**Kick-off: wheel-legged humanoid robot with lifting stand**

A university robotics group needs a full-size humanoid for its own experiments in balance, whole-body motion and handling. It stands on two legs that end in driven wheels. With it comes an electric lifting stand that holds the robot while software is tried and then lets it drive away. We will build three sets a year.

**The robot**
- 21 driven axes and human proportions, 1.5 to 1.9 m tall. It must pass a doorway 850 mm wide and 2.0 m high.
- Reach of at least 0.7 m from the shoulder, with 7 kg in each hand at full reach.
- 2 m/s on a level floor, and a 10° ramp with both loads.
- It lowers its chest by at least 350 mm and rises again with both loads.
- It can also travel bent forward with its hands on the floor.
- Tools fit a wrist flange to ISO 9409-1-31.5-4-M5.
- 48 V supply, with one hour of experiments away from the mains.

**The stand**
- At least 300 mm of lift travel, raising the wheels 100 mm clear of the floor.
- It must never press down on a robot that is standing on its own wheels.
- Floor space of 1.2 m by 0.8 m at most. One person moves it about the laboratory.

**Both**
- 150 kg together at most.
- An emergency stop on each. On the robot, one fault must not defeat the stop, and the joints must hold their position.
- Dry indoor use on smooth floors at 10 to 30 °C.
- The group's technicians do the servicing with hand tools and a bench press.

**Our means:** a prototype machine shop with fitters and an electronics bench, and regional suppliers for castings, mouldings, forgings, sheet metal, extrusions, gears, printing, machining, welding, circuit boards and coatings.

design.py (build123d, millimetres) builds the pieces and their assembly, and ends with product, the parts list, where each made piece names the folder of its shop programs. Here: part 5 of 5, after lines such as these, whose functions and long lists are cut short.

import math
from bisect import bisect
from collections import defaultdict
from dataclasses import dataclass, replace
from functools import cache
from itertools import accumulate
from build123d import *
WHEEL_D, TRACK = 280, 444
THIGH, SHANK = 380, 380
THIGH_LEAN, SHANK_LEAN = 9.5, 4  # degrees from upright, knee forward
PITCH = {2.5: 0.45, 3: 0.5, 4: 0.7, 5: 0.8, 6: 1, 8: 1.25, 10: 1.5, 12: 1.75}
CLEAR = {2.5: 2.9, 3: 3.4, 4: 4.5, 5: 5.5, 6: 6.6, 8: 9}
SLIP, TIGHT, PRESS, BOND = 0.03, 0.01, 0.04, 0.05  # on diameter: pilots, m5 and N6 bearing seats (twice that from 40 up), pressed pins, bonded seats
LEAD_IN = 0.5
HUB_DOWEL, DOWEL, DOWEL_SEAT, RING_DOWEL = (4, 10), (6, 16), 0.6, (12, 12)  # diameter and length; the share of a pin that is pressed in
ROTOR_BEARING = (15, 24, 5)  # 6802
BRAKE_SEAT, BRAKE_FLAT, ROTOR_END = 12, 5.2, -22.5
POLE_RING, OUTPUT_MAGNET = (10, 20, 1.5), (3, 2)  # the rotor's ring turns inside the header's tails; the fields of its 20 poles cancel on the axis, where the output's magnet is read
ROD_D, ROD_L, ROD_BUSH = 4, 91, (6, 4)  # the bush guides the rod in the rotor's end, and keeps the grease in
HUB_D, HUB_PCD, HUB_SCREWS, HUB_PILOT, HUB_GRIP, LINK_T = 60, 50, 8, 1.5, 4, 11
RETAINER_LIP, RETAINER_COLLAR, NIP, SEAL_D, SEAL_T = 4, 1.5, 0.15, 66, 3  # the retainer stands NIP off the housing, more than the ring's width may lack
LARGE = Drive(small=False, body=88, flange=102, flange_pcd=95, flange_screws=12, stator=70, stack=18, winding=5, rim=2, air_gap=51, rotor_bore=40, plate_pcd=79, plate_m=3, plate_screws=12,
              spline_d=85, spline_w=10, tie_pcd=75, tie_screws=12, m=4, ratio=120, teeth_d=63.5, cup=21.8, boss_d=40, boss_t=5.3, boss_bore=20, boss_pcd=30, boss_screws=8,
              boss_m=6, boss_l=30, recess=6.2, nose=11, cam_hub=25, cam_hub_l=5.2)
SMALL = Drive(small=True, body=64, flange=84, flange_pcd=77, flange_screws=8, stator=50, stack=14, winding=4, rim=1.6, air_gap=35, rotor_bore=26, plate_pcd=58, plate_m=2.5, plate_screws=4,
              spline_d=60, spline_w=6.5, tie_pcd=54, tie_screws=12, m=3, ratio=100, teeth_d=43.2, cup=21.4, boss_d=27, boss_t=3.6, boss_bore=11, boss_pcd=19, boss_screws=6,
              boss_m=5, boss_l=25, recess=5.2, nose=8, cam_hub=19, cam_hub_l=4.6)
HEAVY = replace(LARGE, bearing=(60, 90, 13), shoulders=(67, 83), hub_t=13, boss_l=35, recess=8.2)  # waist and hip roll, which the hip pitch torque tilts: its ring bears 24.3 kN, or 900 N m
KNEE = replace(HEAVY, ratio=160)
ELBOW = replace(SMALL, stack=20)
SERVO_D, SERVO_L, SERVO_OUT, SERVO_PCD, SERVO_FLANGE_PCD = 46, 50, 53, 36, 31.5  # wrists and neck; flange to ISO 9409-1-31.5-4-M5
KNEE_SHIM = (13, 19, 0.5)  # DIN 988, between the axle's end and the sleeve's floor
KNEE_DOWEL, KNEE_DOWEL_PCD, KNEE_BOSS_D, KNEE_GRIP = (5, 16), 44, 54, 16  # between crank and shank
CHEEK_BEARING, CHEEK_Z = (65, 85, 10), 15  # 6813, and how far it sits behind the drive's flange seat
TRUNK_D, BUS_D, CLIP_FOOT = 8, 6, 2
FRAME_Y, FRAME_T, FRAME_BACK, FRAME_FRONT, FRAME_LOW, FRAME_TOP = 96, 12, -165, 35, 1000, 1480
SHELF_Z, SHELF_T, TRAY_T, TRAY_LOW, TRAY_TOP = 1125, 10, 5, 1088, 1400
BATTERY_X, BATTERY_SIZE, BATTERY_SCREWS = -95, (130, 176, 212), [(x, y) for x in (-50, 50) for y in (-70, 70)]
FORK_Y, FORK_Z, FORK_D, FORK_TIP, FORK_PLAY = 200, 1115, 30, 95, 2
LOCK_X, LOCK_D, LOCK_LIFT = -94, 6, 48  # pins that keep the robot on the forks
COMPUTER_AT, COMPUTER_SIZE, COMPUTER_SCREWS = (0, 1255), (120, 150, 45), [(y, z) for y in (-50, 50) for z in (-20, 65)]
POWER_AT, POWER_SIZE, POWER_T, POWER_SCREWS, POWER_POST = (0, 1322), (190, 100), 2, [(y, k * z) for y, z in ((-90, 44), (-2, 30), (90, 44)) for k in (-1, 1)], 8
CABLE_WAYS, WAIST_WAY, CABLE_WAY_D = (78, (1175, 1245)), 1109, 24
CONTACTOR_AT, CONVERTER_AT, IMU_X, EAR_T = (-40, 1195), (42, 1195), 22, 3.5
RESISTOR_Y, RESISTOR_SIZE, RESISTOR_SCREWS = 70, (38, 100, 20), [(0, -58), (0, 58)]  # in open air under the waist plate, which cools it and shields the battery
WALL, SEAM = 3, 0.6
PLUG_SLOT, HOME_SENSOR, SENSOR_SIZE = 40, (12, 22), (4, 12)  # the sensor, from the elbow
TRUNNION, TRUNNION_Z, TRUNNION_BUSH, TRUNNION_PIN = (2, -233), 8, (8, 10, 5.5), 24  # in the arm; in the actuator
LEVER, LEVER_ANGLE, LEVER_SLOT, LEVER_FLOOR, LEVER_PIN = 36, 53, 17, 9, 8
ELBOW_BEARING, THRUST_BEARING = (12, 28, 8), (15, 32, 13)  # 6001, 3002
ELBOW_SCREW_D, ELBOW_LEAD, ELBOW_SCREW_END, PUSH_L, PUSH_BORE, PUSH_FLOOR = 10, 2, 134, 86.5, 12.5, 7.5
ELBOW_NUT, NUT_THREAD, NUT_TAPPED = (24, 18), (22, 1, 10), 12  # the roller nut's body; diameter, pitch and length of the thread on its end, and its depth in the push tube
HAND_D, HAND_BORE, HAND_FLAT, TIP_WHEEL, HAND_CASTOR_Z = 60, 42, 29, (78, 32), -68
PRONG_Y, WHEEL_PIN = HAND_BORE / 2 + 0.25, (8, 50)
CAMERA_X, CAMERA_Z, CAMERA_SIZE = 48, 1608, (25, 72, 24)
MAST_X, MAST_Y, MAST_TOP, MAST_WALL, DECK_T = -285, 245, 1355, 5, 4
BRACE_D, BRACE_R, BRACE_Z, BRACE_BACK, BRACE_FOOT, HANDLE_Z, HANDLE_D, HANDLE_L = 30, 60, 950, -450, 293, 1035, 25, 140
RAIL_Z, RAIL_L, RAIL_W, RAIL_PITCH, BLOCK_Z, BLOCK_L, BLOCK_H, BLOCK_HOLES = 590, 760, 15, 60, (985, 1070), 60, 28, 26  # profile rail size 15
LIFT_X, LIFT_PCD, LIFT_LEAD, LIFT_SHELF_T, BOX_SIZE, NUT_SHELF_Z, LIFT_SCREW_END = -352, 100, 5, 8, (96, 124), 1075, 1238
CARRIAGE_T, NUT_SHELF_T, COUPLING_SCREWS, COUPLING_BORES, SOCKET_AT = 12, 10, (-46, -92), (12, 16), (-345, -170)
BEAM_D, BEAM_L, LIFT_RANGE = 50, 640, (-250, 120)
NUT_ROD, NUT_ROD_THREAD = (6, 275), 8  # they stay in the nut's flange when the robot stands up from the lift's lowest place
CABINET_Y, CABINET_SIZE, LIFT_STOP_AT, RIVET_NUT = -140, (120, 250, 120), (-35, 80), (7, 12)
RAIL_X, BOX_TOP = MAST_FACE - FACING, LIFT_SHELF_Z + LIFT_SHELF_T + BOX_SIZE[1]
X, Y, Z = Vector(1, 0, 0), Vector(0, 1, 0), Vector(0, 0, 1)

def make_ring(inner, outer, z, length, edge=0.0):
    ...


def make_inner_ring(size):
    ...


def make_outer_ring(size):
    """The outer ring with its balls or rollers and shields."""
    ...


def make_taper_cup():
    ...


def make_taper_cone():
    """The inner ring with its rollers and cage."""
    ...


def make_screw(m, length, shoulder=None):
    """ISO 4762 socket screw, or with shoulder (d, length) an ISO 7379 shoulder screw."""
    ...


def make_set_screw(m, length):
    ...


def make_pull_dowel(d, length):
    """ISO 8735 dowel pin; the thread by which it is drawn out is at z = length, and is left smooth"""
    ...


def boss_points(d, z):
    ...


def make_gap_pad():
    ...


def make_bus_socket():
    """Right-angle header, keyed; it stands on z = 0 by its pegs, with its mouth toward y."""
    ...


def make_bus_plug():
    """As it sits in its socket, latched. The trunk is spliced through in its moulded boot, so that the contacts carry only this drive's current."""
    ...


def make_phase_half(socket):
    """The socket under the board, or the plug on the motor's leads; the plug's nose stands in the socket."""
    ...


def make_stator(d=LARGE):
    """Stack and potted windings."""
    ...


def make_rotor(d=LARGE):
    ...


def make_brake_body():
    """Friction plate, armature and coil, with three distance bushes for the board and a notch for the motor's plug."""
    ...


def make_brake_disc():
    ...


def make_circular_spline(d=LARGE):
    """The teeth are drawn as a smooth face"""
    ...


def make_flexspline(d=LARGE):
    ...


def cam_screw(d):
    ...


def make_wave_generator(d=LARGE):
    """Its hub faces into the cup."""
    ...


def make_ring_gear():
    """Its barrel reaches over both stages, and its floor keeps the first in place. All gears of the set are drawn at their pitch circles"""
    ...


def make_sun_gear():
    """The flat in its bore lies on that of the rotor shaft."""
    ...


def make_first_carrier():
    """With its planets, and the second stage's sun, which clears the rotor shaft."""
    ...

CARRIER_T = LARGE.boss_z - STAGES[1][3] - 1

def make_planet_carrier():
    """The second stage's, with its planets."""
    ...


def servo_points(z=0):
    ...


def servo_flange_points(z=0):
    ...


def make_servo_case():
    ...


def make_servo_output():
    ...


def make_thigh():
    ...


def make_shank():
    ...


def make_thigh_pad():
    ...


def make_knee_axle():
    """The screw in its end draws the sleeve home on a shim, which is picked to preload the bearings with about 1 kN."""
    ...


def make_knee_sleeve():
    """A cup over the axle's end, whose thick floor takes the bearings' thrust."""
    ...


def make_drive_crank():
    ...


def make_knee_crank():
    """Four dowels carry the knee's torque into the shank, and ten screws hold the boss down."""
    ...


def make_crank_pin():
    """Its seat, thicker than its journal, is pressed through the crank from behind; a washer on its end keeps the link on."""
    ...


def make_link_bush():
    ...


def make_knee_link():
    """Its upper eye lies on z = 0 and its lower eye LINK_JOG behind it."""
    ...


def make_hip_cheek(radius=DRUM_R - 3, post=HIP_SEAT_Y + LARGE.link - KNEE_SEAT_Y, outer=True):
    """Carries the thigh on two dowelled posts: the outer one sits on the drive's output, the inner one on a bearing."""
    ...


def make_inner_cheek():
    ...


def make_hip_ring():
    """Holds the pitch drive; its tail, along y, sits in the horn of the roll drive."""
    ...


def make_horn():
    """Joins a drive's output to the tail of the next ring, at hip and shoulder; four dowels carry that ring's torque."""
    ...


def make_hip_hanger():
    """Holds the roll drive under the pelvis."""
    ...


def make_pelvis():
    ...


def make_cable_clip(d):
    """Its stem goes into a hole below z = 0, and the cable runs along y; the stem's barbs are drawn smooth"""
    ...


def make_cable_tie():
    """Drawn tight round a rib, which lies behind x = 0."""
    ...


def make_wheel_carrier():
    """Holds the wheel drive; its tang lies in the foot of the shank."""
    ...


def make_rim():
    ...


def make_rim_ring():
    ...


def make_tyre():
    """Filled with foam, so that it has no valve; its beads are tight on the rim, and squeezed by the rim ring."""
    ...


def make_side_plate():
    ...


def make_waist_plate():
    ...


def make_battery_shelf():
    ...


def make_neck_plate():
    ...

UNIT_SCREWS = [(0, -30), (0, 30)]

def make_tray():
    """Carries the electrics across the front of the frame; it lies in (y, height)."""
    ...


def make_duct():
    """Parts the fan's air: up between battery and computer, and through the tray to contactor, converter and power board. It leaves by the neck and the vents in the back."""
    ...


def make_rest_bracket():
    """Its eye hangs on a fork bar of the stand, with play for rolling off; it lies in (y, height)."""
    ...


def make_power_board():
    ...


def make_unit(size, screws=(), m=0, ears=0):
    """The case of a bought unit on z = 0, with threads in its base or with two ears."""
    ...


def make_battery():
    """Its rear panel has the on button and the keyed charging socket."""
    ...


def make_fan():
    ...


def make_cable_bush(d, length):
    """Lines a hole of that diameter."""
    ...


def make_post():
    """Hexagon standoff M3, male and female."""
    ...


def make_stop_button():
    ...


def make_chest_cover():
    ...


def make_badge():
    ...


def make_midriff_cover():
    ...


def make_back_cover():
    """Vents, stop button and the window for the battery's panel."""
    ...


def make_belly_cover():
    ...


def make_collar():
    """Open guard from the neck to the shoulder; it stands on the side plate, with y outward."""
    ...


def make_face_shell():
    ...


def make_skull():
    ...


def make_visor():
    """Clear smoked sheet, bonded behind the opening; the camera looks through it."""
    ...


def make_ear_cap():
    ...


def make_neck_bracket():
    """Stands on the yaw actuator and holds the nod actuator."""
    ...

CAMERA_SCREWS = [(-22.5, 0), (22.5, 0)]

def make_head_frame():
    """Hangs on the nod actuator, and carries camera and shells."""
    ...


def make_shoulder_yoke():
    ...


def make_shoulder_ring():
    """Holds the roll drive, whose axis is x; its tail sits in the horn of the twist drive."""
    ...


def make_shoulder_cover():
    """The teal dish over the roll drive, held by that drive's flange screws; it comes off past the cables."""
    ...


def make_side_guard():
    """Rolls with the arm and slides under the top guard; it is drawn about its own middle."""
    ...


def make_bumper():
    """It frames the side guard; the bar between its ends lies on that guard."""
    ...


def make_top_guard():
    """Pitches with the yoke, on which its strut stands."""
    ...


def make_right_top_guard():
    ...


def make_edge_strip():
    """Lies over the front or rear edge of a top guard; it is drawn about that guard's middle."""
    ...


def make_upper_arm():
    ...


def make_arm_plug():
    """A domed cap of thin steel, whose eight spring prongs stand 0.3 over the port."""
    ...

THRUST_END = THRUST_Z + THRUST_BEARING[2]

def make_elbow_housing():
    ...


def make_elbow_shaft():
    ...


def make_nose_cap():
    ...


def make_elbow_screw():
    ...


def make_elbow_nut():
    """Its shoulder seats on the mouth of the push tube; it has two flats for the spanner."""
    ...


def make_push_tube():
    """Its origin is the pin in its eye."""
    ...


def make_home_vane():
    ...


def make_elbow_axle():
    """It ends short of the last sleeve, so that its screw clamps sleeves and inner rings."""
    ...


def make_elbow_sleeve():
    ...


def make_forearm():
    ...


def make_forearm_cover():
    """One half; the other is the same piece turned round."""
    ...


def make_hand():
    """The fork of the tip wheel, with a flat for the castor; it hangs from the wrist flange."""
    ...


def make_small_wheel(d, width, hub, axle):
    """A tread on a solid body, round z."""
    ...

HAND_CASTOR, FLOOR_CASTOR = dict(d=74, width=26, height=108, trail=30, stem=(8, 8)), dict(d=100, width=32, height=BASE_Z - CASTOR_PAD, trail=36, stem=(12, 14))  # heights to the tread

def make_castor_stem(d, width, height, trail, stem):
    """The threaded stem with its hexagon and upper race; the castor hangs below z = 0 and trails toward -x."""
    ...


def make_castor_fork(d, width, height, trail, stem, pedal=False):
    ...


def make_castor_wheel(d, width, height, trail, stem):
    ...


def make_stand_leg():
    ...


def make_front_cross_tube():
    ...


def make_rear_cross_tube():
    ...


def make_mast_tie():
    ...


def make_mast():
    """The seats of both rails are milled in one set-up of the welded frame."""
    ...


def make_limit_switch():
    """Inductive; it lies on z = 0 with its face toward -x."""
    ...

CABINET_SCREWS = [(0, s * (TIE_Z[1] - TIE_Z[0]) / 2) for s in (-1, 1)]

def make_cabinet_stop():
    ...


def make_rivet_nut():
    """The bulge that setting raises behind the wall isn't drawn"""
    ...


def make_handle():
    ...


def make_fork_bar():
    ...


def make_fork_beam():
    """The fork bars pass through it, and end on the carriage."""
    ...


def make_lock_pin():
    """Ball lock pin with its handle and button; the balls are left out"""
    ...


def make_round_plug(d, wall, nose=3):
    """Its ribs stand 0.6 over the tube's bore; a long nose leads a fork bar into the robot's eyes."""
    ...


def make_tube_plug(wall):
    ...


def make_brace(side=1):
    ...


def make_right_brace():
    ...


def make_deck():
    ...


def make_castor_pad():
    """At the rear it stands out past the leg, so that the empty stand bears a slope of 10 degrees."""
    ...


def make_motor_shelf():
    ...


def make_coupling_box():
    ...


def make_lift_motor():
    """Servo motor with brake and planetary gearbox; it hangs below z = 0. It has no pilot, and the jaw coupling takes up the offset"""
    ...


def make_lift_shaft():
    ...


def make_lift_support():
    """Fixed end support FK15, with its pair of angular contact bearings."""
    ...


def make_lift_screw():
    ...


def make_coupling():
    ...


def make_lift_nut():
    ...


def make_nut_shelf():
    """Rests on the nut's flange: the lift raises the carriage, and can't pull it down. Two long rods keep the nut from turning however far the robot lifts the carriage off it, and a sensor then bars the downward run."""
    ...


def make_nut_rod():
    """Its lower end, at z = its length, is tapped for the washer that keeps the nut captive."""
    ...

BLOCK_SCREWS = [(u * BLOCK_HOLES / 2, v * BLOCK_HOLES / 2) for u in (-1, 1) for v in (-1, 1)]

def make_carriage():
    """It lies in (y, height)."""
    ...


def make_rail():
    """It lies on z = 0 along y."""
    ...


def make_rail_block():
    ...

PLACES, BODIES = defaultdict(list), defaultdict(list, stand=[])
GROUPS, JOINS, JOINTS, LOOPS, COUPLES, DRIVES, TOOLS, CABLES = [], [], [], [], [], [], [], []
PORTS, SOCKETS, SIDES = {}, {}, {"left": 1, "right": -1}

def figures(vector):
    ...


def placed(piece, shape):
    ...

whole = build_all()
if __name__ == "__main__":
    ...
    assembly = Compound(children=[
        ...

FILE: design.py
        *placed("Motor rotor", make_rotor()),  # Motor rotor
        *placed("Small motor stator", make_stator(SMALL)),  # Small motor stator
        *placed("Small motor rotor", make_rotor(SMALL)),  # Small motor rotor
        *placed("Elbow motor stator", make_stator(ELBOW)),  # Elbow motor stator
        *placed("Elbow motor rotor", make_rotor(ELBOW)),  # Elbow motor rotor
        *placed("Circular spline", make_circular_spline()),  # Circular spline
        *placed("Flexspline", make_flexspline()),  # Flexspline
        *placed("Wave generator", make_wave_generator()),  # Wave generator
        *placed("Knee circular spline", make_circular_spline(KNEE)),  # Knee circular spline
        *placed("Knee flexspline", make_flexspline(KNEE)),  # Knee flexspline
        *placed("Knee wave generator", make_wave_generator(KNEE)),  # Knee wave generator
        *placed("Small circular spline", make_circular_spline(SMALL)),  # Small circular spline
        *placed("Small flexspline", make_flexspline(SMALL)),  # Small flexspline
        *placed("Small wave generator", make_wave_generator(SMALL)),  # Small wave generator
        *placed("Ring gear", make_ring_gear()),  # Ring gear
        *placed("First carrier", make_first_carrier()),  # First carrier
        *placed("Planet carrier", make_planet_carrier()),  # Planet carrier
        *placed("Sun gear", make_sun_gear()),  # Sun gear
        *placed("Brake body", make_brake_body()),  # Brake body
        *placed("Brake disc", make_brake_disc()),  # Brake disc
        *placed("Rotor magnet", make_ring(*POLE_RING[:2], ROTOR_END, POLE_RING[2])),  # Rotor magnet
        *placed("Output magnet", make_ring(0, OUTPUT_MAGNET[0], 0, OUTPUT_MAGNET[1], 0.2)),  # Output magnet
        *placed("Rod bush", make_ring(ROD_D + BOND, ROD_BUSH[0] + SLIP, 0, ROD_BUSH[1], 0.3)),  # Rod bush
        *placed("Shaft plug", make_ring(0, ROD_BUSH[0] + 0.5, 0, ROD_BUSH[1], LEAD_IN)),  # Shaft plug
        *placed("Rotor bearing outer ring", make_outer_ring(ROTOR_BEARING)),  # Rotor bearing outer ring
        *placed("Rotor bearing inner ring", make_inner_ring(ROTOR_BEARING)),  # Rotor bearing inner ring
        *placed("Output bearing outer ring", make_outer_ring(LARGE.bearing)),  # Output bearing outer ring
        *placed("Output bearing inner ring", make_inner_ring(LARGE.bearing)),  # Output bearing inner ring
        *placed("Heavy bearing outer ring", make_outer_ring(HEAVY.bearing)),  # Heavy bearing outer ring
        *placed("Heavy bearing inner ring", make_inner_ring(HEAVY.bearing)),  # Heavy bearing inner ring
        *placed("Output seal", make_ring(HUB_D - 0.6, SEAL_D + 0.2, 0, SEAL_T)),  # Output seal
        *placed("Bus socket", make_bus_socket()),  # Bus socket
        *placed("Bus plug", make_bus_plug()),  # Bus plug
        *placed("End plug", make_bus_plug()),  # End plug
        *placed("Phase socket", make_phase_half(socket=True)),  # Phase socket
        *placed("Phase plug", make_phase_half(socket=False)),  # Phase plug
        *placed("Gap pad", make_gap_pad()),  # Gap pad
        *placed("Hub dowel", make_ring(0, HUB_DOWEL[0], 0, HUB_DOWEL[1], 0.4)),  # Hub dowel
        *placed("Dowel", make_pull_dowel(*DOWEL)),  # Dowel
        *placed("Servo case", make_servo_case()),  # Servo case
        *placed("Servo flange", make_servo_output()),  # Servo flange
        *placed("Thigh", make_thigh()),  # Thigh
        *placed("Shank", make_shank()),  # Shank
        *placed("Thigh pad", make_thigh_pad()),  # Thigh pad
        *placed("Knee axle", make_knee_axle()),  # Knee axle
        *placed("Knee sleeve", make_knee_sleeve()),  # Knee sleeve
        *placed("Drive crank", make_drive_crank()),  # Drive crank
        *placed("Knee crank", make_knee_crank()),  # Knee crank
        *placed("Crank pin", make_crank_pin()),  # Crank pin
        *placed("Knee link", make_knee_link()),  # Knee link
        *placed("Hip cheek", make_hip_cheek()),  # Hip cheek
        *placed("Inner cheek", make_inner_cheek()),  # Inner cheek
        *placed("Hip ring", make_hip_ring()),  # Hip ring
        *placed("Horn", make_horn()),  # Horn
        *placed("Hip hanger", make_hip_hanger()),  # Hip hanger
        *placed("Pelvis", make_pelvis()),  # Pelvis
        *placed("Wheel carrier", make_wheel_carrier()),  # Wheel carrier
        *placed("Rim", make_rim()),  # Rim
        *placed("Rim ring", make_rim_ring()),  # Rim ring
        *placed("Tyre", make_tyre()),  # Tyre
        *placed("Knee bearing outer ring", make_taper_cup()),  # Knee bearing outer ring
        *placed("Knee bearing inner ring", make_taper_cone()),  # Knee bearing inner ring
        *placed("Cheek bearing outer ring", make_outer_ring(CHEEK_BEARING)),  # Cheek bearing outer ring
        *placed("Cheek bearing inner ring", make_inner_ring(CHEEK_BEARING)),  # Cheek bearing inner ring
        *placed("Ring dowel", make_ring(CLEAR[8], RING_DOWEL[0], 0, RING_DOWEL[1], LEAD_IN)),  # Ring dowel
        *placed("Knee dowel", make_ring(0, KNEE_DOWEL[0], 0, KNEE_DOWEL[1], LEAD_IN)),  # Knee dowel
        *placed("Knee shim", make_ring(*KNEE_SHIM[:2], 0, KNEE_SHIM[2])),  # Knee shim
        *placed("Link bush", make_link_bush()),  # Link bush
        *placed("Cable clip", make_cable_clip(BUS_D)),  # Cable clip
        *placed("Cable tie", make_cable_tie()),  # Cable tie
        *placed("Trunk clip", make_cable_clip(TRUNK_D)),  # Trunk clip
        *placed("Side plate", make_side_plate()),  # Side plate
        *placed("Waist plate", make_waist_plate()),  # Waist plate
        *placed("Battery shelf", make_battery_shelf()),  # Battery shelf
        *placed("Neck plate", make_neck_plate()),  # Neck plate
        *placed("Tray", make_tray()),  # Tray
        *placed("Duct", make_duct()),  # Duct
        *placed("Rest bracket", make_rest_bracket()),  # Rest bracket
        *placed("Power board", make_power_board()),  # Power board
        *placed("Chest cover", make_chest_cover()),  # Chest cover
        *placed("Midriff cover", make_midriff_cover()),  # Midriff cover
        *placed("Back cover", make_back_cover()),  # Back cover
        *placed("Belly cover", make_belly_cover()),  # Belly cover
        *placed("Badge", make_badge()),  # Badge
        *placed("Collar", make_collar()),  # Collar
        *placed("Neck bracket", make_neck_bracket()),  # Neck bracket
        *placed("Head frame", make_head_frame()),  # Head frame
        *placed("Face", make_face_shell()),  # Face
        *placed("Skull", make_skull()),  # Skull
        *placed("Visor", make_visor()),  # Visor
        *placed("Ear cap", make_ear_cap()),  # Ear cap
        *placed("Battery", make_battery()),  # Battery
        *placed("Computer", make_unit(COMPUTER_SIZE, COMPUTER_SCREWS, 4)),  # Computer
        *placed("Contactor", make_unit((40, 46, 38), UNIT_SCREWS, 4, EAR_T)),  # Contactor
        *placed("Converter", make_unit((46, 46, 24), UNIT_SCREWS, 4, EAR_T)),  # Converter
        *placed("Brake resistor", make_unit(RESISTOR_SIZE, RESISTOR_SCREWS, 4, EAR_T)),  # Brake resistor
        *placed("Inertial unit", make_unit((22, 32, 18), [(0, -22), (0, 22)], 3, EAR_T)),  # Inertial unit
        *placed("Fan", make_fan()),  # Fan
        *placed("Camera", make_unit((*CAMERA_SIZE[1:], CAMERA_SIZE[0]), CAMERA_SCREWS, 3)),  # Camera
        *placed("Cable bush", make_cable_bush(CABLE_WAY_D, TRAY_T + 1)),  # Cable bush
        *placed("Frame bush", make_cable_bush(CABLE_WAY_D, FRAME_T)),  # Frame bush
        *placed("Ring bush", make_cable_bush(CABLE_WAY_D, 3.5)),  # Ring bush
        *placed("Board post", make_post()),  # Board post
        *placed("Stop button", make_stop_button()),  # Stop button
        *placed("Stop button nut", make_ring(22, 29, -WALL - 6, 6)),  # Stop button nut
        *placed("Insert", make_ring(3, 4, -6, 6)),  # Insert
        *placed("Shoulder yoke", make_shoulder_yoke()),  # Shoulder yoke
        *placed("Shoulder ring", make_shoulder_ring()),  # Shoulder ring
        *placed("Shoulder cover", make_shoulder_cover()),  # Shoulder cover
        *placed("Side guard", make_side_guard()),  # Side guard
        *placed("Bumper", make_bumper()),  # Bumper
        *placed("Left top guard", make_top_guard()),  # Left top guard
        *placed("Right top guard", make_right_top_guard()),  # Right top guard
        *placed("Edge strip", make_edge_strip()),  # Edge strip
        *placed("Upper arm", make_upper_arm()),  # Upper arm
        *placed("Elbow housing", make_elbow_housing()),  # Elbow housing
        *placed("Elbow shaft", make_elbow_shaft()),  # Elbow shaft
        *placed("Nose cap", make_nose_cap()),  # Nose cap
        *placed("Push tube", make_push_tube()),  # Push tube
        *placed("Elbow axle", make_elbow_axle()),  # Elbow axle
        *placed("Elbow sleeve", make_elbow_sleeve()),  # Elbow sleeve
        *placed("Forearm", make_forearm()),  # Forearm
        *placed("Home vane", make_home_vane()),  # Home vane
        *placed("Forearm cover", make_forearm_cover()),  # Forearm cover
        *placed("Hand", make_hand()),  # Hand
        *placed("Elbow screw", make_elbow_screw()),  # Elbow screw
        *placed("Elbow nut", make_elbow_nut()),  # Elbow nut
        *placed("Thrust bearing outer ring", make_outer_ring(THRUST_BEARING)),  # Thrust bearing outer ring
        *placed("Thrust bearing inner ring", make_inner_ring(THRUST_BEARING)),  # Thrust bearing inner ring
        *placed("Elbow bearing outer ring", make_outer_ring(ELBOW_BEARING)),  # Elbow bearing outer ring
        *placed("Elbow bearing inner ring", make_inner_ring(ELBOW_BEARING)),  # Elbow bearing inner ring
        *placed("Nut stop", make_ring(4.3, 12, 0, 1)),  # Nut stop
        *placed("Arm plug", make_arm_plug()),  # Arm plug
        *placed("Proximity sensor", make_ring(0, SENSOR_SIZE[0], 0, SENSOR_SIZE[1], 0.2)),  # Proximity sensor
        *placed("Axle washer", make_ring(6.4, 18, 0, 1.6)),  # Axle washer
        *placed("Lever pin", make_ring(0, LEVER_PIN, 0, 40, 0.6)),  # Lever pin
        *placed("Trunnion pin", make_pull_dowel(TRUNNION_BUSH[0], TRUNNION_PIN)),  # Trunnion pin
        *placed("Trunnion bush", make_ring(TRUNNION_BUSH[0] + SLIP, TRUNNION_BUSH[1] + SLIP, 0, TRUNNION_BUSH[2], 0.3)),  # Trunnion bush
        *placed("Tip wheel", make_small_wheel(*TIP_WHEEL, HAND_BORE, 8)),  # Tip wheel
        *placed("Wheel pin", make_screw(6, WHEEL_PIN[1] + 9, (WHEEL_PIN[0] - SLIP, WHEEL_PIN[1]))),  # Wheel pin
        *placed("Hand castor stem", make_castor_stem(**HAND_CASTOR)),  # Hand castor stem
        *placed("Hand castor fork", make_castor_fork(**HAND_CASTOR)),  # Hand castor fork
        *placed("Hand castor wheel", make_castor_wheel(**HAND_CASTOR)),  # Hand castor wheel
        *placed("Stand leg", make_stand_leg()),  # Stand leg
        *placed("Front cross tube", make_front_cross_tube()),  # Front cross tube
        *placed("Rear cross tube", make_rear_cross_tube()),  # Rear cross tube
        *placed("Deck", make_deck()),  # Deck
        *placed("Mast", make_mast()),  # Mast
        *placed("Mast tie", make_mast_tie()),  # Mast tie
        *placed("Motor shelf", make_motor_shelf()),  # Motor shelf
        *placed("Left brace", make_brace()),  # Left brace
        *placed("Right brace", make_right_brace()),  # Right brace
        *placed("Handle", make_handle()),  # Handle
        *placed("Castor pad", make_castor_pad()),  # Castor pad
        *placed("Carriage", make_carriage()),  # Carriage
        *placed("Nut shelf", make_nut_shelf()),  # Nut shelf
        *placed("Fork bar", make_fork_bar()),  # Fork bar
        *placed("Fork beam", make_fork_beam()),  # Fork beam
        *placed("Coupling box", make_coupling_box()),  # Coupling box
        *placed("Floor castor stem", make_castor_stem(**FLOOR_CASTOR)),  # Floor castor stem
        *placed("Floor castor fork", make_castor_fork(**FLOOR_CASTOR)),  # Floor castor fork
        *placed("Floor castor wheel", make_castor_wheel(**FLOOR_CASTOR)),  # Floor castor wheel

        *placed("Braked castor stem", make_castor_stem(**FLOOR_CASTOR)),  # Braked castor stem
        *placed("Braked castor fork", make_castor_fork(**FLOOR_CASTOR, pedal=True)),  # Braked castor fork
        *placed("Braked castor wheel", make_castor_wheel(**FLOOR_CASTOR)),  # Braked castor wheel
        *placed("Lock pin", make_lock_pin()),  # Lock pin
        *placed("Leg plug", make_tube_plug(2)),  # Leg plug
        *placed("Mast plug", make_tube_plug(MAST_WALL)),  # Mast plug
        *placed("Bar plug", make_round_plug(FORK_D, 3, 8)),  # Bar plug
        *placed("Beam plug", make_round_plug(BEAM_D, 2, 5)),  # Beam plug
        *placed("Handle plug", make_round_plug(HANDLE_D, 2)),  # Handle plug
        *placed("Rail", make_rail()),  # Rail
        *placed("Rail block", make_rail_block()),  # Rail block
        *placed("Lift motor", make_lift_motor()),  # Lift motor
        *placed("Lift motor shaft", make_lift_shaft()),  # Lift motor shaft
        *placed("Lift screw", make_lift_screw()),  # Lift screw
        *placed("Lift nut", make_lift_nut()),  # Lift nut
        *placed("Stop washer", make_ring(8.4, 24, 0, 2)),  # Stop washer
        *placed("Lift support", make_lift_support()),  # Lift support
        *placed("Coupling", make_coupling()),  # Coupling
        *placed("Lift socket", make_unit((40, 46, 30), UNIT_SCREWS, 4, EAR_T)),  # Lift socket
        *placed("Nut rod", make_nut_rod()),  # Nut rod
        *placed("Rod washer", make_ring(3.2, 9, 0, 0.8)),  # Rod washer
        *placed("Limit switch", make_limit_switch()),  # Limit switch
        *placed("Rivet nut", make_rivet_nut()),  # Rivet nut
        *placed("Lift controller", make_unit(CABINET_SIZE, CABINET_SCREWS, 5, EAR_T)),  # Lift controller
        *placed("Lift stop button", make_cabinet_stop()),  # Lift stop button
        *placed("Screw M2.5x8", make_screw(2.5, 8)),  # Screw M2.5x8
        *placed("Screw M2.5x20", make_screw(2.5, 20)),  # Screw M2.5x20
        *placed("Screw M2.5x25", make_screw(2.5, 25)),  # Screw M2.5x25
        *placed("Screw M3x6", make_screw(3, 6)),  # Screw M3x6
        *placed("Screw M3x8", make_screw(3, 8)),  # Screw M3x8
        *placed("Screw M3x10", make_screw(3, 10)),  # Screw M3x10
        *placed("Screw M3x12", make_screw(3, 12)),  # Screw M3x12
        *placed("Screw M3x16", make_screw(3, 16)),  # Screw M3x16
        *placed("Screw M3x25", make_screw(3, 25)),  # Screw M3x25
        *placed("Screw M3x30", make_screw(3, 30)),  # Screw M3x30
        *placed("Screw M3x40", make_screw(3, 40)),  # Screw M3x40
        *placed("Screw M4x8", make_screw(4, 8)),  # Screw M4x8
        *placed("Screw M4x10", make_screw(4, 10)),  # Screw M4x10
        *placed("Screw M4x12", make_screw(4, 12)),  # Screw M4x12
        *placed("Screw M4x14", make_screw(4, 14)),  # Screw M4x14
        *placed("Screw M4x16", make_screw(4, 16)),  # Screw M4x16
        *placed("Screw M4x35", make_screw(4, 35)),  # Screw M4x35
        *placed("Screw M4x55", make_screw(4, 55)),  # Screw M4x55
        *placed("Screw M5x12", make_screw(5, 12)),  # Screw M5x12
        *placed("Screw M5x16", make_screw(5, 16)),  # Screw M5x16
        *placed("Screw M5x20", make_screw(5, 20)),  # Screw M5x20
        *placed("Screw M5x25", make_screw(5, 25)),  # Screw M5x25
        *placed("Screw M6x12", make_screw(6, 12)),  # Screw M6x12
        *placed("Screw M6x16", make_screw(6, 16)),  # Screw M6x16
        *placed("Screw M6x25", make_screw(6, 25)),  # Screw M6x25
        *placed("Screw M6x30", make_screw(6, 30)),  # Screw M6x30
        *placed("Screw M6x35", make_screw(6, 35)),  # Screw M6x35
        *placed("Screw M8x12", make_screw(8, 12)),  # Screw M8x12
        *placed("Screw M8x25", make_screw(8, 25)),  # Screw M8x25
        *placed("Screw M8x30", make_screw(8, 30)),  # Screw M8x30
        *placed("Screw M8x60", make_screw(8, 60)),  # Screw M8x60
        *placed("Set screw M3x5", make_set_screw(3, 5)),  # Set screw M3x5
        *placed("Set screw M4x6", make_set_screw(4, 6)),  # Set screw M4x6
        *placed("Set screw M5x12", make_set_screw(5, 12)),  # Set screw M5x12
    ])

    A7075, A6061, C45, CRMO, S235 = "aluminium 7075-T6", "aluminium 6061-T6", "steel C45", "alloy steel 42CrMo4", "mild steel S235"
    SILVER, STEEL, BLUE, NAVY = "aluminium", "bright steel", "#2a45b4 anodised aluminium", "#1b2470 anodised aluminium"
    BLUE_PAINT, WHITE, PEARL = "#2636a6 paint", "white paint", "#e4e2e0 paint"
    MOTOR = "frameless torque motor 70 x 18, bore 40, 1.25 N m, 48 V 10.3 A, 3000 rpm, with thermistor"
    SMALL_MOTOR = "frameless torque motor 50 x 14, bore 26, 0.5 N m, 48 V 5 A, 3500 rpm, with thermistor"
    ELBOW_MOTOR = "frameless torque motor 50 x 20, bore 26, 0.71 N m, 48 V 7 A, 3500 rpm, with thermistor"
    REDUCER = "strain wave reducer, high-torque cup component set 25, 120 to 1, 140 N m mean, peak 217"
    KNEE_REDUCER = "strain wave reducer, high-torque cup component set 25, 160 to 1, 140 N m mean, peak 229"
    SMALL_REDUCER = "strain wave reducer, high-torque cup component set 17, 100 to 1, 51 N m mean, peak 70"
    PLANETARY = "planetary gearbox component set 85, two stages in one ring, module 0.7, 18 to 1, 40 N m, peak 80"
    BRAKE = "spring-applied brake, thin, 1 N m, 24 V 6 W, 52 x 11"
    ROLLERS = "crossed roller ring RB 4010 UU, sealed, bore 40, outside 65, 10 wide"
    HEAVY_ROLLERS = "crossed roller ring RB 6013 UU, sealed, bore 60, outside 90, 13 wide"
    TAPERED = "taper roller bearing 32004, 20 x 42 x 15, greased, with sealing ring, 27 kN"
    THRUST = "double-row angular contact bearing 3002, 15 x 32 x 13"
    SERVO = "servo actuator 46 x 53, 48 V 2 A, gearbox 36 to 1, 10 N m, with brake, driver and encoder"
    STOP = "mushroom stop switch with back nut M22, twist release, 2 NC, 60 V"
    ELBOW_SCREW = "planetary roller screw 10 x 2, thread 92 long, with nut 24 x 28 and its end M22 x 1, 11 kN, 17 kN static"
    LIFT_SCREW = "ball screw and nut 20 x 5, thread 690 long, 15.2 kN"
    LIFT_MOTOR = "servo motor 48 V 400 W with brake and planetary gearbox 5 to 1"
    CONTROLLER = "servo controller 48 V 15 A in a steel enclosure, with hold-to-run keys, limit inputs, latching stop button and reset"
    RAIL = "profile rail 15, 760 long, with two standard carriages, 11.4 kN"
    CASTOR, SMALL_CASTOR = "swivel castor, stem M12 x 14, 100 x 32 polyurethane, 150 kg", "swivel castor, stem M8 x 8, 74 x 26 polyurethane, 60 kg"
    BRAKED_CASTOR = f"{CASTOR}, with brake"

    made = lambda material, finish: {"material": material, "finish": finish}
    bought = lambda name, finish, grams, material="steel", **more: {"bought": name, "finish": finish, "grams": grams, "material": material, **more}
    male = lambda m, start, end, pitch=None: [{"male": True, "d": m, "pitch": pitch or PITCH[m], "from": [0, 0, start], "to": [0, 0, end]}]
    female = lambda m, points, way, depth, pitch=None: [{"male": False, "d": m, "pitch": pitch or PITCH[m], "from": figures(p), "to": figures(Vector(p) + way * depth)} for p in points]
    cam_thread = lambda d: female(d.m, [cam_screw(d) + X * 0.5], X, (d.cam_hub - d.nose) / 2)
    pieces = {
        # Joint drives
        "Motor housing": made(A7075, SILVER),
        "End plate": made(A7075, SILVER),
        "Rotor shaft": made(C45, STEEL),
        "Bearing housing": made(A7075, SILVER),
        "Retainer": made(A7075, SILVER),
        "Output hub": made(A7075, SILVER),
        "Hub washer": made(CRMO, STEEL),
        "Clamp ring": made(C45, STEEL),
        "Driver cap": made(A6061, "#16161a anodised aluminium"),
        "Cap ring": made("aluminium 5052-H32", SILVER),
        "Encoder rod": made("stainless steel 304", STEEL),
        "Driver board": made("FR4", "green"),
        "Driver lid": made(A6061, "#16161a anodised aluminium"),
        "Heavy bearing housing": made(A7075, SILVER),
        "Heavy retainer": made(A7075, SILVER),
        "Heavy output hub": made(A7075, SILVER),
        "Heavy hub washer": made(CRMO, STEEL),
        "Small motor housing": made(A7075, SILVER),
        "Small end plate": made(A7075, SILVER),
        "Small rotor shaft": made(C45, STEEL),
        "Small bearing housing": made(A7075, BLUE),
        "Small retainer": made(A7075, BLUE),
        "Small output hub": made(A7075, SILVER),
        "Small hub washer": made(CRMO, STEEL),
        "Small clamp ring": made(C45, STEEL),
        "Motor stator": bought(MOTOR, "copper", 273, "steel"),
        "Motor rotor": bought(MOTOR, "nickel", 112, "steel"),
        "Small motor stator": bought(SMALL_MOTOR, "copper", 112, "steel"),
        "Small motor rotor": bought(SMALL_MOTOR, "nickel", 50, "steel"),
        "Elbow motor stator": bought(ELBOW_MOTOR, "copper", 150, "steel"),
        "Elbow motor rotor": bought(ELBOW_MOTOR, "nickel", 67, "steel"),
        "Circular spline": bought(REDUCER, "grey steel", 210),
        "Flexspline": bought(REDUCER, STEEL, 84),
        "Wave generator": bought(REDUCER, STEEL, 126, threads=cam_thread(LARGE)),
        "Knee circular spline": bought(KNEE_REDUCER, "grey steel", 210),
        "Knee flexspline": bought(KNEE_REDUCER, STEEL, 84),
        "Knee wave generator": bought(KNEE_REDUCER, STEEL, 126, threads=cam_thread(KNEE)),
        "Small circular spline": bought(SMALL_REDUCER, "grey steel", 75),
        "Small flexspline": bought(SMALL_REDUCER, STEEL, 30),
        "Small wave generator": bought(SMALL_REDUCER, STEEL, 45, threads=cam_thread(SMALL)),
        "Ring gear": bought(PLANETARY, "grey steel", 280),
        "First carrier": bought(PLANETARY, STEEL, 105),
        "Planet carrier": bought(PLANETARY, STEEL, 230, threads=female(LARGE.boss_m, boss_points(LARGE, LARGE.boss_z), -Z, CARRIER_T)),
        "Sun gear": bought(PLANETARY, STEEL, 6),
        "Brake body": bought(BRAKE, "zinc steel", 125),
        "Brake disc": bought(BRAKE, "black", 14),
        "Rotor magnet": bought("encoder ring magnet 20 x 10 x 1.5, bonded NdFeB, 20 poles on its face", "black", 2, "ferrite"),
        "Output magnet": bought("encoder magnet 3 x 2, NdFeB N35SH, magnetised across its diameter", "nickel", 0.1),
        "Rod bush": bought("PTFE-lined steel bush, bore 4, outside 6, 4 long", "tin-plated steel", 0.4),
        "Shaft plug": bought("rubber plug for a hole of 6", "black rubber", 0.2, "rubber NBR"),
        "Rotor bearing outer ring": {"bought": "BEARING 6802"},
        "Rotor bearing inner ring": {"bought": "BEARING 6802"},
        "Output bearing outer ring": bought(ROLLERS, STEEL, 105),
        "Output bearing inner ring": bought(ROLLERS, STEEL, 45),
        "Heavy bearing outer ring": bought(HEAVY_ROLLERS, STEEL, 205),
        "Heavy bearing inner ring": bought(HEAVY_ROLLERS, STEEL, 95),
        "Output seal": bought("lip seal G 60 x 66 x 3", "black rubber", 3, "rubber NBR"),
        "Bus socket": bought("board header Molex Micro-Fit 3.0 43045-1000, 10 poles, right angle", "black plastic", 2.5, "PA6"),
        "Bus plug": bought("cable plug Molex Micro-Fit 3.0 43025-1000, 10 poles, keyed, with latch and moulded boot", "black plastic", 4, "PA6"),
        "End plug": bought("cable plug Molex Micro-Fit 3.0 43025-1000 with a bus end resistor of 120 ohm in its boot", "black plastic", 4, "PA6"),
        "Phase socket": bought("board connector Amass MR30PB, 3 poles, keyed, 15 A, 30 A peak", "yellow plastic", 1, "PA6"),
        "Phase plug": bought("cable plug Amass MR30, 3 poles, keyed, 15 A, 30 A peak", "yellow plastic", 1, "PA6"),
        "Gap pad": bought("thermal gap pad 37 x 6 x 1, soft, insulating, 6 W/m K, self-adhesive", "grey rubber", 0.5, "silicone"),
        "Hub dowel": {"bought": "ISO2338 4x10"},
        "Dowel": bought("dowel pin ISO 8735 6 x 16, hardened", STEEL, 3),
        "Servo case": bought(SERVO, "#16161a anodised aluminium", 270, "aluminium", threads=female(3, servo_points(), Z, 8)),
        "Servo flange": bought(SERVO, STEEL, 90, threads=female(5, servo_flange_points(SERVO_OUT), -Z, 9)),
        # Legs
        "Thigh": made(A7075, BLUE),
        "Shank": made(A7075, BLUE),
        "Thigh pad": made("rubber", "dark grey rubber"),
        "Knee axle": made(CRMO, STEEL),
        "Knee sleeve": made(C45, STEEL),
        "Drive crank": made(A7075, SILVER),
        "Knee crank": made(A7075, SILVER),
        "Crank pin": made(CRMO, STEEL),
        "Knee link": made(A7075, SILVER),
        "Hip cheek": made(A7075, SILVER),
        "Inner cheek": made(A7075, NAVY),
        "Hip ring": made(A7075, BLUE),
        "Horn": made(A7075, NAVY),
        "Hip hanger": made(A7075, NAVY),
        "Pelvis": made(A7075, BLUE),
        "Wheel carrier": made(A7075, "#16161a anodised aluminium"),
        "Rim": made(A6061, SILVER),
        "Rim ring": made(A6061, SILVER),
        "Tyre": bought("tyre 11 inch, 280 x 76 on 6.5 inch, foam filled, 120 kg", "black rubber", 1600, "rubber NR"),
        "Knee bearing outer ring": bought(TAPERED, STEEL, 33),
        "Knee bearing inner ring": bought(TAPERED, STEEL, 65),
        "Cheek bearing outer ring": bought("thin section bearing 6813, 65 x 85 x 10, radial, 11.9 kN", STEEL, 85),
        "Cheek bearing inner ring": bought("thin section bearing 6813, 65 x 85 x 10, radial, 11.9 kN", STEEL, 45),
        "Ring dowel": bought("hollow dowel, bore 9, outside 12, 12 long, hardened", STEEL, 4.5),
        "Knee dowel": bought("dowel pin ISO 8734 5 x 16, hardened", STEEL, 2.5),
        "Knee shim": bought("shim ring DIN 988 13 x 19 x 0.5, picked from a set in steps of 0.01", STEEL, 0.6),
        "Link bush": bought("PTFE-lined steel collar bush, bore 16, outside 18, 7 long, collar 24", "tin-plated steel", 4.5),
        "Cable clip": bought("push-in cable clip 6 mm, barbed stem for a hole of 3.4", "black plastic", 0.4, "PA6"),
        "Cable tie": bought("cable tie 3.6 wide", "black plastic", 0.3, "PA6", flexible=True),
        "Trunk clip": bought("push-in cable clip 8 mm, barbed stem for a hole of 3.4", "black plastic", 0.5, "PA6"),
        # Torso and head
        "Side plate": made(A6061, BLUE),
        "Waist plate": made(A6061, NAVY),
        "Battery shelf": made(A6061, NAVY),
        "Neck plate": made(A6061, NAVY),
        "Tray": made("aluminium 5052-H32", "#16161a anodised aluminium"),
        "Duct": made("PA12", "black plastic"),
        "Rest bracket": made(A6061, SILVER),
        "Power board": made("FR4", "green"),
        "Chest cover": made("PA12", BLUE_PAINT),
        "Midriff cover": made("PA12", BLUE_PAINT),
        "Back cover": made("PA12", BLUE_PAINT),
        "Belly cover": made("PA12", "black paint"),
        "Badge": made("PA12", WHITE),
        "Collar": made("PA12", PEARL),
        "Neck bracket": made(A6061, "#16161a anodised aluminium"),
        "Head frame": made("PA12", "black plastic"),
        "Face": made("PA12", WHITE),
        "Skull": made("PA12", WHITE),
        "Visor": made("PETG", "#0e1822 plastic"),
        "Ear cap": made("PA12", WHITE),
        "Battery": bought("lithium battery pack 48 V 23 Ah, 60 A, in a case with threaded feet, with protection board, thermistor, fuse, on button, keyed plug and charging socket", "black plastic", 7500, "ABS", threads=female(5, BATTERY_SCREWS, Z, 10)),
        "Computer": bought("real-time computer 24 V 35 W with four CAN ports, radio, watchdog relay, two relay outputs and four inputs", "dark grey paint", 850, "aluminium", threads=female(4, COMPUTER_SCREWS, Z, 10)),
        "Contactor": bought("contactor 60 V 100 A, coil 48 V, with precharge", "black plastic", 190, "PA6"),
        "Converter": bought("DC converter 48 V to 24 V, 100 W, with input fuse", SILVER, 140, "aluminium"),
        "Brake resistor": bought("braking resistor in aluminium housing, 3.3 ohm, 80 W, 4000 J in a second, with thermal switch that opens at 100 C", SILVER, 150, "aluminium"),
        "Inertial unit": bought("inertial sensor unit 24 V 1 W, gyroscope and accelerometer", "orange paint", 30, "aluminium"),
        "Fan": bought("fan 60 x 25, 24 V 3 W, 50 m3/h", "black plastic", 65, "PA6"),
        "Camera": bought("stereo depth camera, USB, 5 V 2 W", "dark grey paint", 70, "aluminium", threads=female(3, CAMERA_SCREWS, Z, 10)),
        "Cable bush": bought("push-in grommet for a hole of 24", "black plastic", 1, "TPE"),
        "Frame bush": bought("push-in grommet for a hole of 24, 12 long", "black plastic", 1, "TPE"),
        "Ring bush": bought("push-in grommet for a hole of 24, 3.5 long", "black plastic", 1, "TPE"),
        "Board post": bought("hexagon standoff M3 x 8, male and female", "brass", 2, "brass", threads=male(3, 0, -5) + female(3, [(0, 0, POWER_POST)], -Z, 6)),
        "Stop button": bought(STOP, "red plastic", 56, "PA6", threads=male(22, -0.5, -13, 1.5)),
        "Stop button nut": bought(STOP, "grey plastic", 4, "PA6", threads=female(22, [(0, 0, -WALL)], -Z, 6, 1.5)),
        "Insert": {"bought": "INSERT M3x6"},
        # Arms
        "Shoulder yoke": made(A7075, NAVY),
        "Shoulder ring": made(A7075, NAVY),
        "Shoulder cover": made(A6061, "#4f9cc8 anodised aluminium"),
        "Side guard": made("PA12", PEARL),
        "Bumper": made("PA12", "black plastic"),
        "Left top guard": made("PA12", PEARL),
        "Right top guard": made("PA12", PEARL),
        "Edge strip": made("PA12", "black plastic"),
        "Upper arm": made(A7075, BLUE),
        "Elbow housing": made(A7075, "#16161a anodised aluminium"),
        "Elbow shaft": made(C45, STEEL),
        "Nose cap": made(A7075, "#b5683c anodised aluminium"),
        "Push tube": made("phosphor bronze", "bronze"),
        "Elbow axle": made(C45, STEEL),
        "Elbow sleeve": made(C45, STEEL),
        "Forearm": made(A7075, "#4f8cd0 anodised aluminium"),
        "Home vane": made(S235, "zinc steel"),
        "Forearm cover": made("PA12", BLUE_PAINT),
        "Hand": made(A6061, SILVER),
        "Elbow screw": bought(ELBOW_SCREW, STEEL, 70, threads=male(8, THRUST_END, THRUST_END - 12) + female(4, [(0, 0, ELBOW_SCREW_END)], -Z, 9)),
        "Elbow nut": bought(ELBOW_SCREW, "grey steel", 70, threads=male(NUT_THREAD[0], -PUSH_L, NUT_THREAD[2] - PUSH_L, NUT_THREAD[1])),
        "Thrust bearing outer ring": bought(THRUST, STEEL, 32),
        "Thrust bearing inner ring": bought(THRUST, STEEL, 14),
        "Elbow bearing outer ring": {"bought": "BEARING 6001"},
        "Elbow bearing inner ring": {"bought": "BEARING 6001"},
        "Nut stop": bought("large washer ISO 7093 M4", "zinc steel", 0.8),
        "Arm plug": bought("push-in blanking plug with spring prongs for a hole of 20, domed, nickel-plated", "nickel", 4, flexible=True),
        "Proximity sensor": bought("inductive proximity sensor, smooth barrel 4 x 12, range 1.5 on steel, 10 to 30 V", STEEL, 1, "stainless steel 304"),
        "Axle washer": bought("large washer ISO 7093 M6", "zinc steel", 3),
        "Lever pin": {"bought": "ISO2338 8x40"},
        "Trunnion pin": bought("dowel pin ISO 8735 8 x 24, hardened", STEEL, 8),
        "Trunnion bush": bought("PTFE-lined steel bush, bore 8, outside 10, 5.5 long", "tin-plated steel", 1.1),
        "Tip wheel": bought("wheel 78 x 32, polyurethane, ball bearing, bore 8, 80 kg", "black rubber", 150, "polyurethane"),
        "Wheel pin": bought("shoulder screw 8 x 50, thread M6 x 9, 12.9", STEEL, 27, threads=male(6, -WHEEL_PIN[1], -WHEEL_PIN[1] - 9)),
        "Hand castor stem": bought(SMALL_CASTOR, "black paint", 55, threads=male(8, 0, HAND_CASTOR["stem"][1])),
        "Hand castor fork": bought(SMALL_CASTOR, "black paint", 110),
        "Hand castor wheel": bought(SMALL_CASTOR, "black rubber", 95, "polyurethane"),
        # Stand
        "Stand leg": made(S235, WHITE),
        "Front cross tube": made(S235, WHITE),
        "Rear cross tube": made(S235, WHITE),
        "Deck": made(S235, WHITE),
        "Mast": made(S235, WHITE),
        "Mast tie": made(S235, WHITE),
        "Motor shelf": made(S235, WHITE),
        "Left brace": made(S235, WHITE),
        "Right brace": made(S235, WHITE),
        "Handle": made(S235, WHITE),
        "Castor pad": made(S235, WHITE),
        "Carriage": made(S235, WHITE),
        "Nut shelf": made(S235, WHITE),
        "Fork bar": made(S235, WHITE),
        "Fork beam": made(S235, WHITE),
        "Coupling box": made(A6061, "#a9aaa8 anodised aluminium"),
        "Floor castor stem": bought(CASTOR, "zinc steel", 120, threads=male(12, 0, FLOOR_CASTOR["stem"][1])),
        "Floor castor fork": bought(CASTOR, "zinc steel", 175),
        "Floor castor wheel": bought(CASTOR, "grey rubber", 230, "polyurethane"),
        "Braked castor stem": bought(BRAKED_CASTOR, "zinc steel", 120, threads=male(12, 0, FLOOR_CASTOR["stem"][1])),
        "Braked castor fork": bought(BRAKED_CASTOR, "zinc steel", 220),
        "Braked castor wheel": bought(BRAKED_CASTOR, "grey rubber", 230, "polyurethane"),
        "Lock pin": bought("ball lock pin 6 x 30, round handle, stainless, 16 kN double shear", STEEL, 15, "stainless steel 304"),
        "Leg plug": bought("tube plug 40 x 40 for a wall of 2", "white plastic", 8, "TPE"),
        "Mast plug": bought("tube plug 40 x 40 for a wall of 5", "white plastic", 8, "TPE"),
        "Bar plug": bought("tube plug, round 30, domed, for a wall of 3", "white plastic", 4, "TPE"),
        "Beam plug": bought("tube plug, round 48, for a wall of 2", "white plastic", 10, "TPE"),
        "Handle plug": bought("tube plug, round 25, for a wall of 2", "white plastic", 3, "TPE"),
        "Rail": bought(RAIL, "grey steel", 1130),
        "Rail block": bought(RAIL, "grey steel", 180, threads=female(4, [(*p, BLOCK_H) for p in BLOCK_SCREWS], -Z, 7)),
        "Lift motor": bought(LIFT_MOTOR, "#262b4a paint", 4200, "aluminium"),
        "Lift motor shaft": bought(LIFT_MOTOR, STEEL, 100),
        "Lift screw": bought(LIFT_SCREW, STEEL, 1650, threads=female(8, [(0, 0, LIFT_SCREW_END - BOX_TOP)], -Z, 14)),
        "Lift nut": bought(LIFT_SCREW, "grey steel", 300),
        "Stop washer": bought("large washer ISO 7093 M8", "zinc steel", 6),
        "Lift support": bought("ball screw support FK15 with two angular contact bearings and lock nut", "blackened steel", 390),
        "Coupling": bought("jaw coupling 40 x 64, bores 16 and 12, with set screws", SILVER, 170, "aluminium", threads=[t for z, d in zip(COUPLING_SCREWS, COUPLING_BORES) for t in female(5, [(0, -d / 2, z)], -Y, 20 - d / 2)]),
        "Lift socket": bought("socket in surface housing, 48 V 16 A, for the lift's supply", "grey paint", 90, "aluminium"),
        "Nut rod": bought("precision shaft 6 h6 x 275, hardened, one end tapped M3", STEEL, 61, threads=female(3, [(0, 0, NUT_ROD[1])], -Z, NUT_ROD_THREAD)),
        "Rod washer": bought("large washer ISO 7093 M3", "zinc steel", 0.4),
        "Limit switch": bought("inductive limit switch, block 50 x 20 x 10, range 4, NC, 10 to 30 V", "black plastic", 15, "PA6"),
        "Rivet nut": bought("blind rivet nut M5, flat head, for a hole of 7", "zinc steel", 2, threads=female(5, [(0, 0, 1)], -Z, RIVET_NUT[1] - 2)),
        "Lift controller": bought(CONTROLLER, "#a9a59e paint", 2400),
        "Lift stop button": bought(CONTROLLER, "red plastic", 40, "PA6"),
        **{name: {"bought": f"{'ISO4026' if name.startswith('Set') else 'ISO4762'} {name.split()[-1]}", "finish": "blackened steel"} for name in PLACES if name.startswith(("Screw M", "Set screw M"))},
    }
    for name, piece in pieces.items():
        if "bought" not in piece:
            piece["folder"] = name.lower().replace(" ", "_")

    def pose(seconds, way=0, lift=0, pinned=False, **moves):
        axes = {drive["joint"]: 0 for drive in DRIVES} | {"roll off": way, "lift": lift} | {f"{side} lock pin": 0 if pinned else LOCK_LIFT for side in SIDES}
        for joint, value in moves.items():
            joint = joint.replace("_", " ")
            axes |= {joint: value} if joint in axes else {f"{side} {joint}": value for side in SIDES}
        for side in SIDES:
            axes[f"{side} wheel"] = round(math.degrees(2 * way / WHEEL_D) + axes[f"{side} hip pitch"] - axes[f"{side} knee"])
        return {"move": axes, "seconds": seconds}

    def squat(lean):
        drop = sum(length * (math.cos(math.radians(rest + lean)) - math.cos(math.radians(rest))) for length, rest in ((THIGH, THIGH_LEAN), (SHANK, SHANK_LEAN)))
        return dict(lift=round(drop) + 1, hip_pitch=lean, knee=2 * lean)

    greeting = dict(right_shoulder_pitch=85, right_shoulder_roll=50, right_elbow=75, left_shoulder_roll=16, left_elbow=20, neck_pitch=10)
    show = [
        pose(1.3, lift=60, pinned=True, hip_roll=8, hip_pitch=45, knee=65, shoulder_roll=20),
        pose(1.3, pinned=True, shoulder_roll=12),
        pose(1.8, pinned=True, **squat(20), shoulder_pitch=70, shoulder_roll=12, elbow=15, neck_pitch=-12),
        pose(1.8, pinned=True, shoulder_roll=6),
        pose(0.4, shoulder_roll=6),
        pose(1.5, 450, shoulder_roll=12, elbow=45),
        pose(1.2, 450, **greeting, neck_yaw=-35),
        pose(0.8, 450, **greeting, right_twist=45, left_twist=25, wrist=60, waist=18, neck_yaw=25),
        pose(0.9, 450, **greeting, right_twist=-45, left_twist=-25, wrist=-60, waist=-18, neck_yaw=-20),
        pose(1, 450, shoulder_roll=6),
    ]

    product = {
        "name": "Wheel-legged humanoid robot on its lifting stand",
        "yearly": 3,
        "pieces": pieces,
        "bodies": BODIES,
        "joins": JOINS,
        "joints": JOINTS,
        "loops": LOOPS,
        "couples": COUPLES,
        "drives": DRIVES,
        "tools": TOOLS,
        "balances": True,
        # Rails. 48 V, 60 A: battery, its fuse and on button, contactor, power board (10 mm2 leads), and from there ten fused pairs for the bridges.
        #   Fed ahead of the contactor: LOGIC (48 V, fused at 2 A) for the drivers' controllers and encoders; RUN (48 V, 5 A), through a relay of each stop channel, for gate drivers and brakes;
        #   the contactor's coil, through a second relay of each channel, by a lead that stays in the chest; 24 V, 4 A from the converter for computer, inertial unit and fan. 5 V: the computer's USB port, for the camera.
        #   The fan draws the belly's air and blows it through the duct, up the computer's side of the tray and up the side of contactor, converter and power board.
        # Each branch is one hybrid cable (48 V pair, CAN pair, LOGIC, RUN), spliced through in the boots of its plugs. No pair feeds more than two large motors (19 A at their rated power):
        #   each leg two pairs of 2 mm2 at 25 A, for hip roll and pitch, and for knee and wheel; each arm one, for shoulder pitch and roll; each elbow (twist, elbow, wrist) and the waist 1.3 mm2 at 15 A; the neck 0.75 mm2 at 7.5 A.
        #   A pair leaves the power board on four contacts a pole (6.3 A each at its fuse), and a drive takes its share on three (5 A each at the board's own 15 A fuse).
        # A driver board (48 V, 12 A, 25 A peak in the phases) feeds its motor by the orange leads, and has sockets for its brake (a pulsed output), the winding's thermistor and a home sensor. It derates on that thermistor and on its bridge's.
        #   Both encoders are chips on its underside. Wheels and elbows use only the rotor's; an elbow is homed on the edge of its steel vane, and keeps its count through a stop. Wrist and neck actuators have driver, brake and encoder inside.
        # Each of the stop button's two contacts holds two force-guided relays, and either channel opens both RUN and the contactor's coil: the bridges lose their gate supply and their bus, and the brakes close.
        #   The computer's watchdog does the same. A stop also grounds RUN, so that a short to it in a limb's cable blows the fuse that feeds it.
        #   The relays stay off until the operator resets them, which the computer allows only after it has seen all four drop and RUN go dead.
        # Above 57 V a chopper puts the bus on the brake resistor (1 kW), through a fuse of its own. The resistor's thermal switch opens the second stop channel, and the computer stops the robot if the chopper stays on.
        # The stand takes 48 V, 12 A at the socket on its deck. Its controller, with a stop button of its own, feeds the lift motor with its brake and encoder, and reads two limit switches and the nut's sensor (24 V),
        #   which bars only the downward run: the nut can always be driven up its rods to the carriage again.
        # At the power board and the bought units the cables end at the sockets, and their keyed plugs aren't drawn
        "cables": CABLES,
        "order": [*GROUPS, *whole.steps],
        "show": show,
        "spec": {"grams": 130000, "volts": 48},
    }
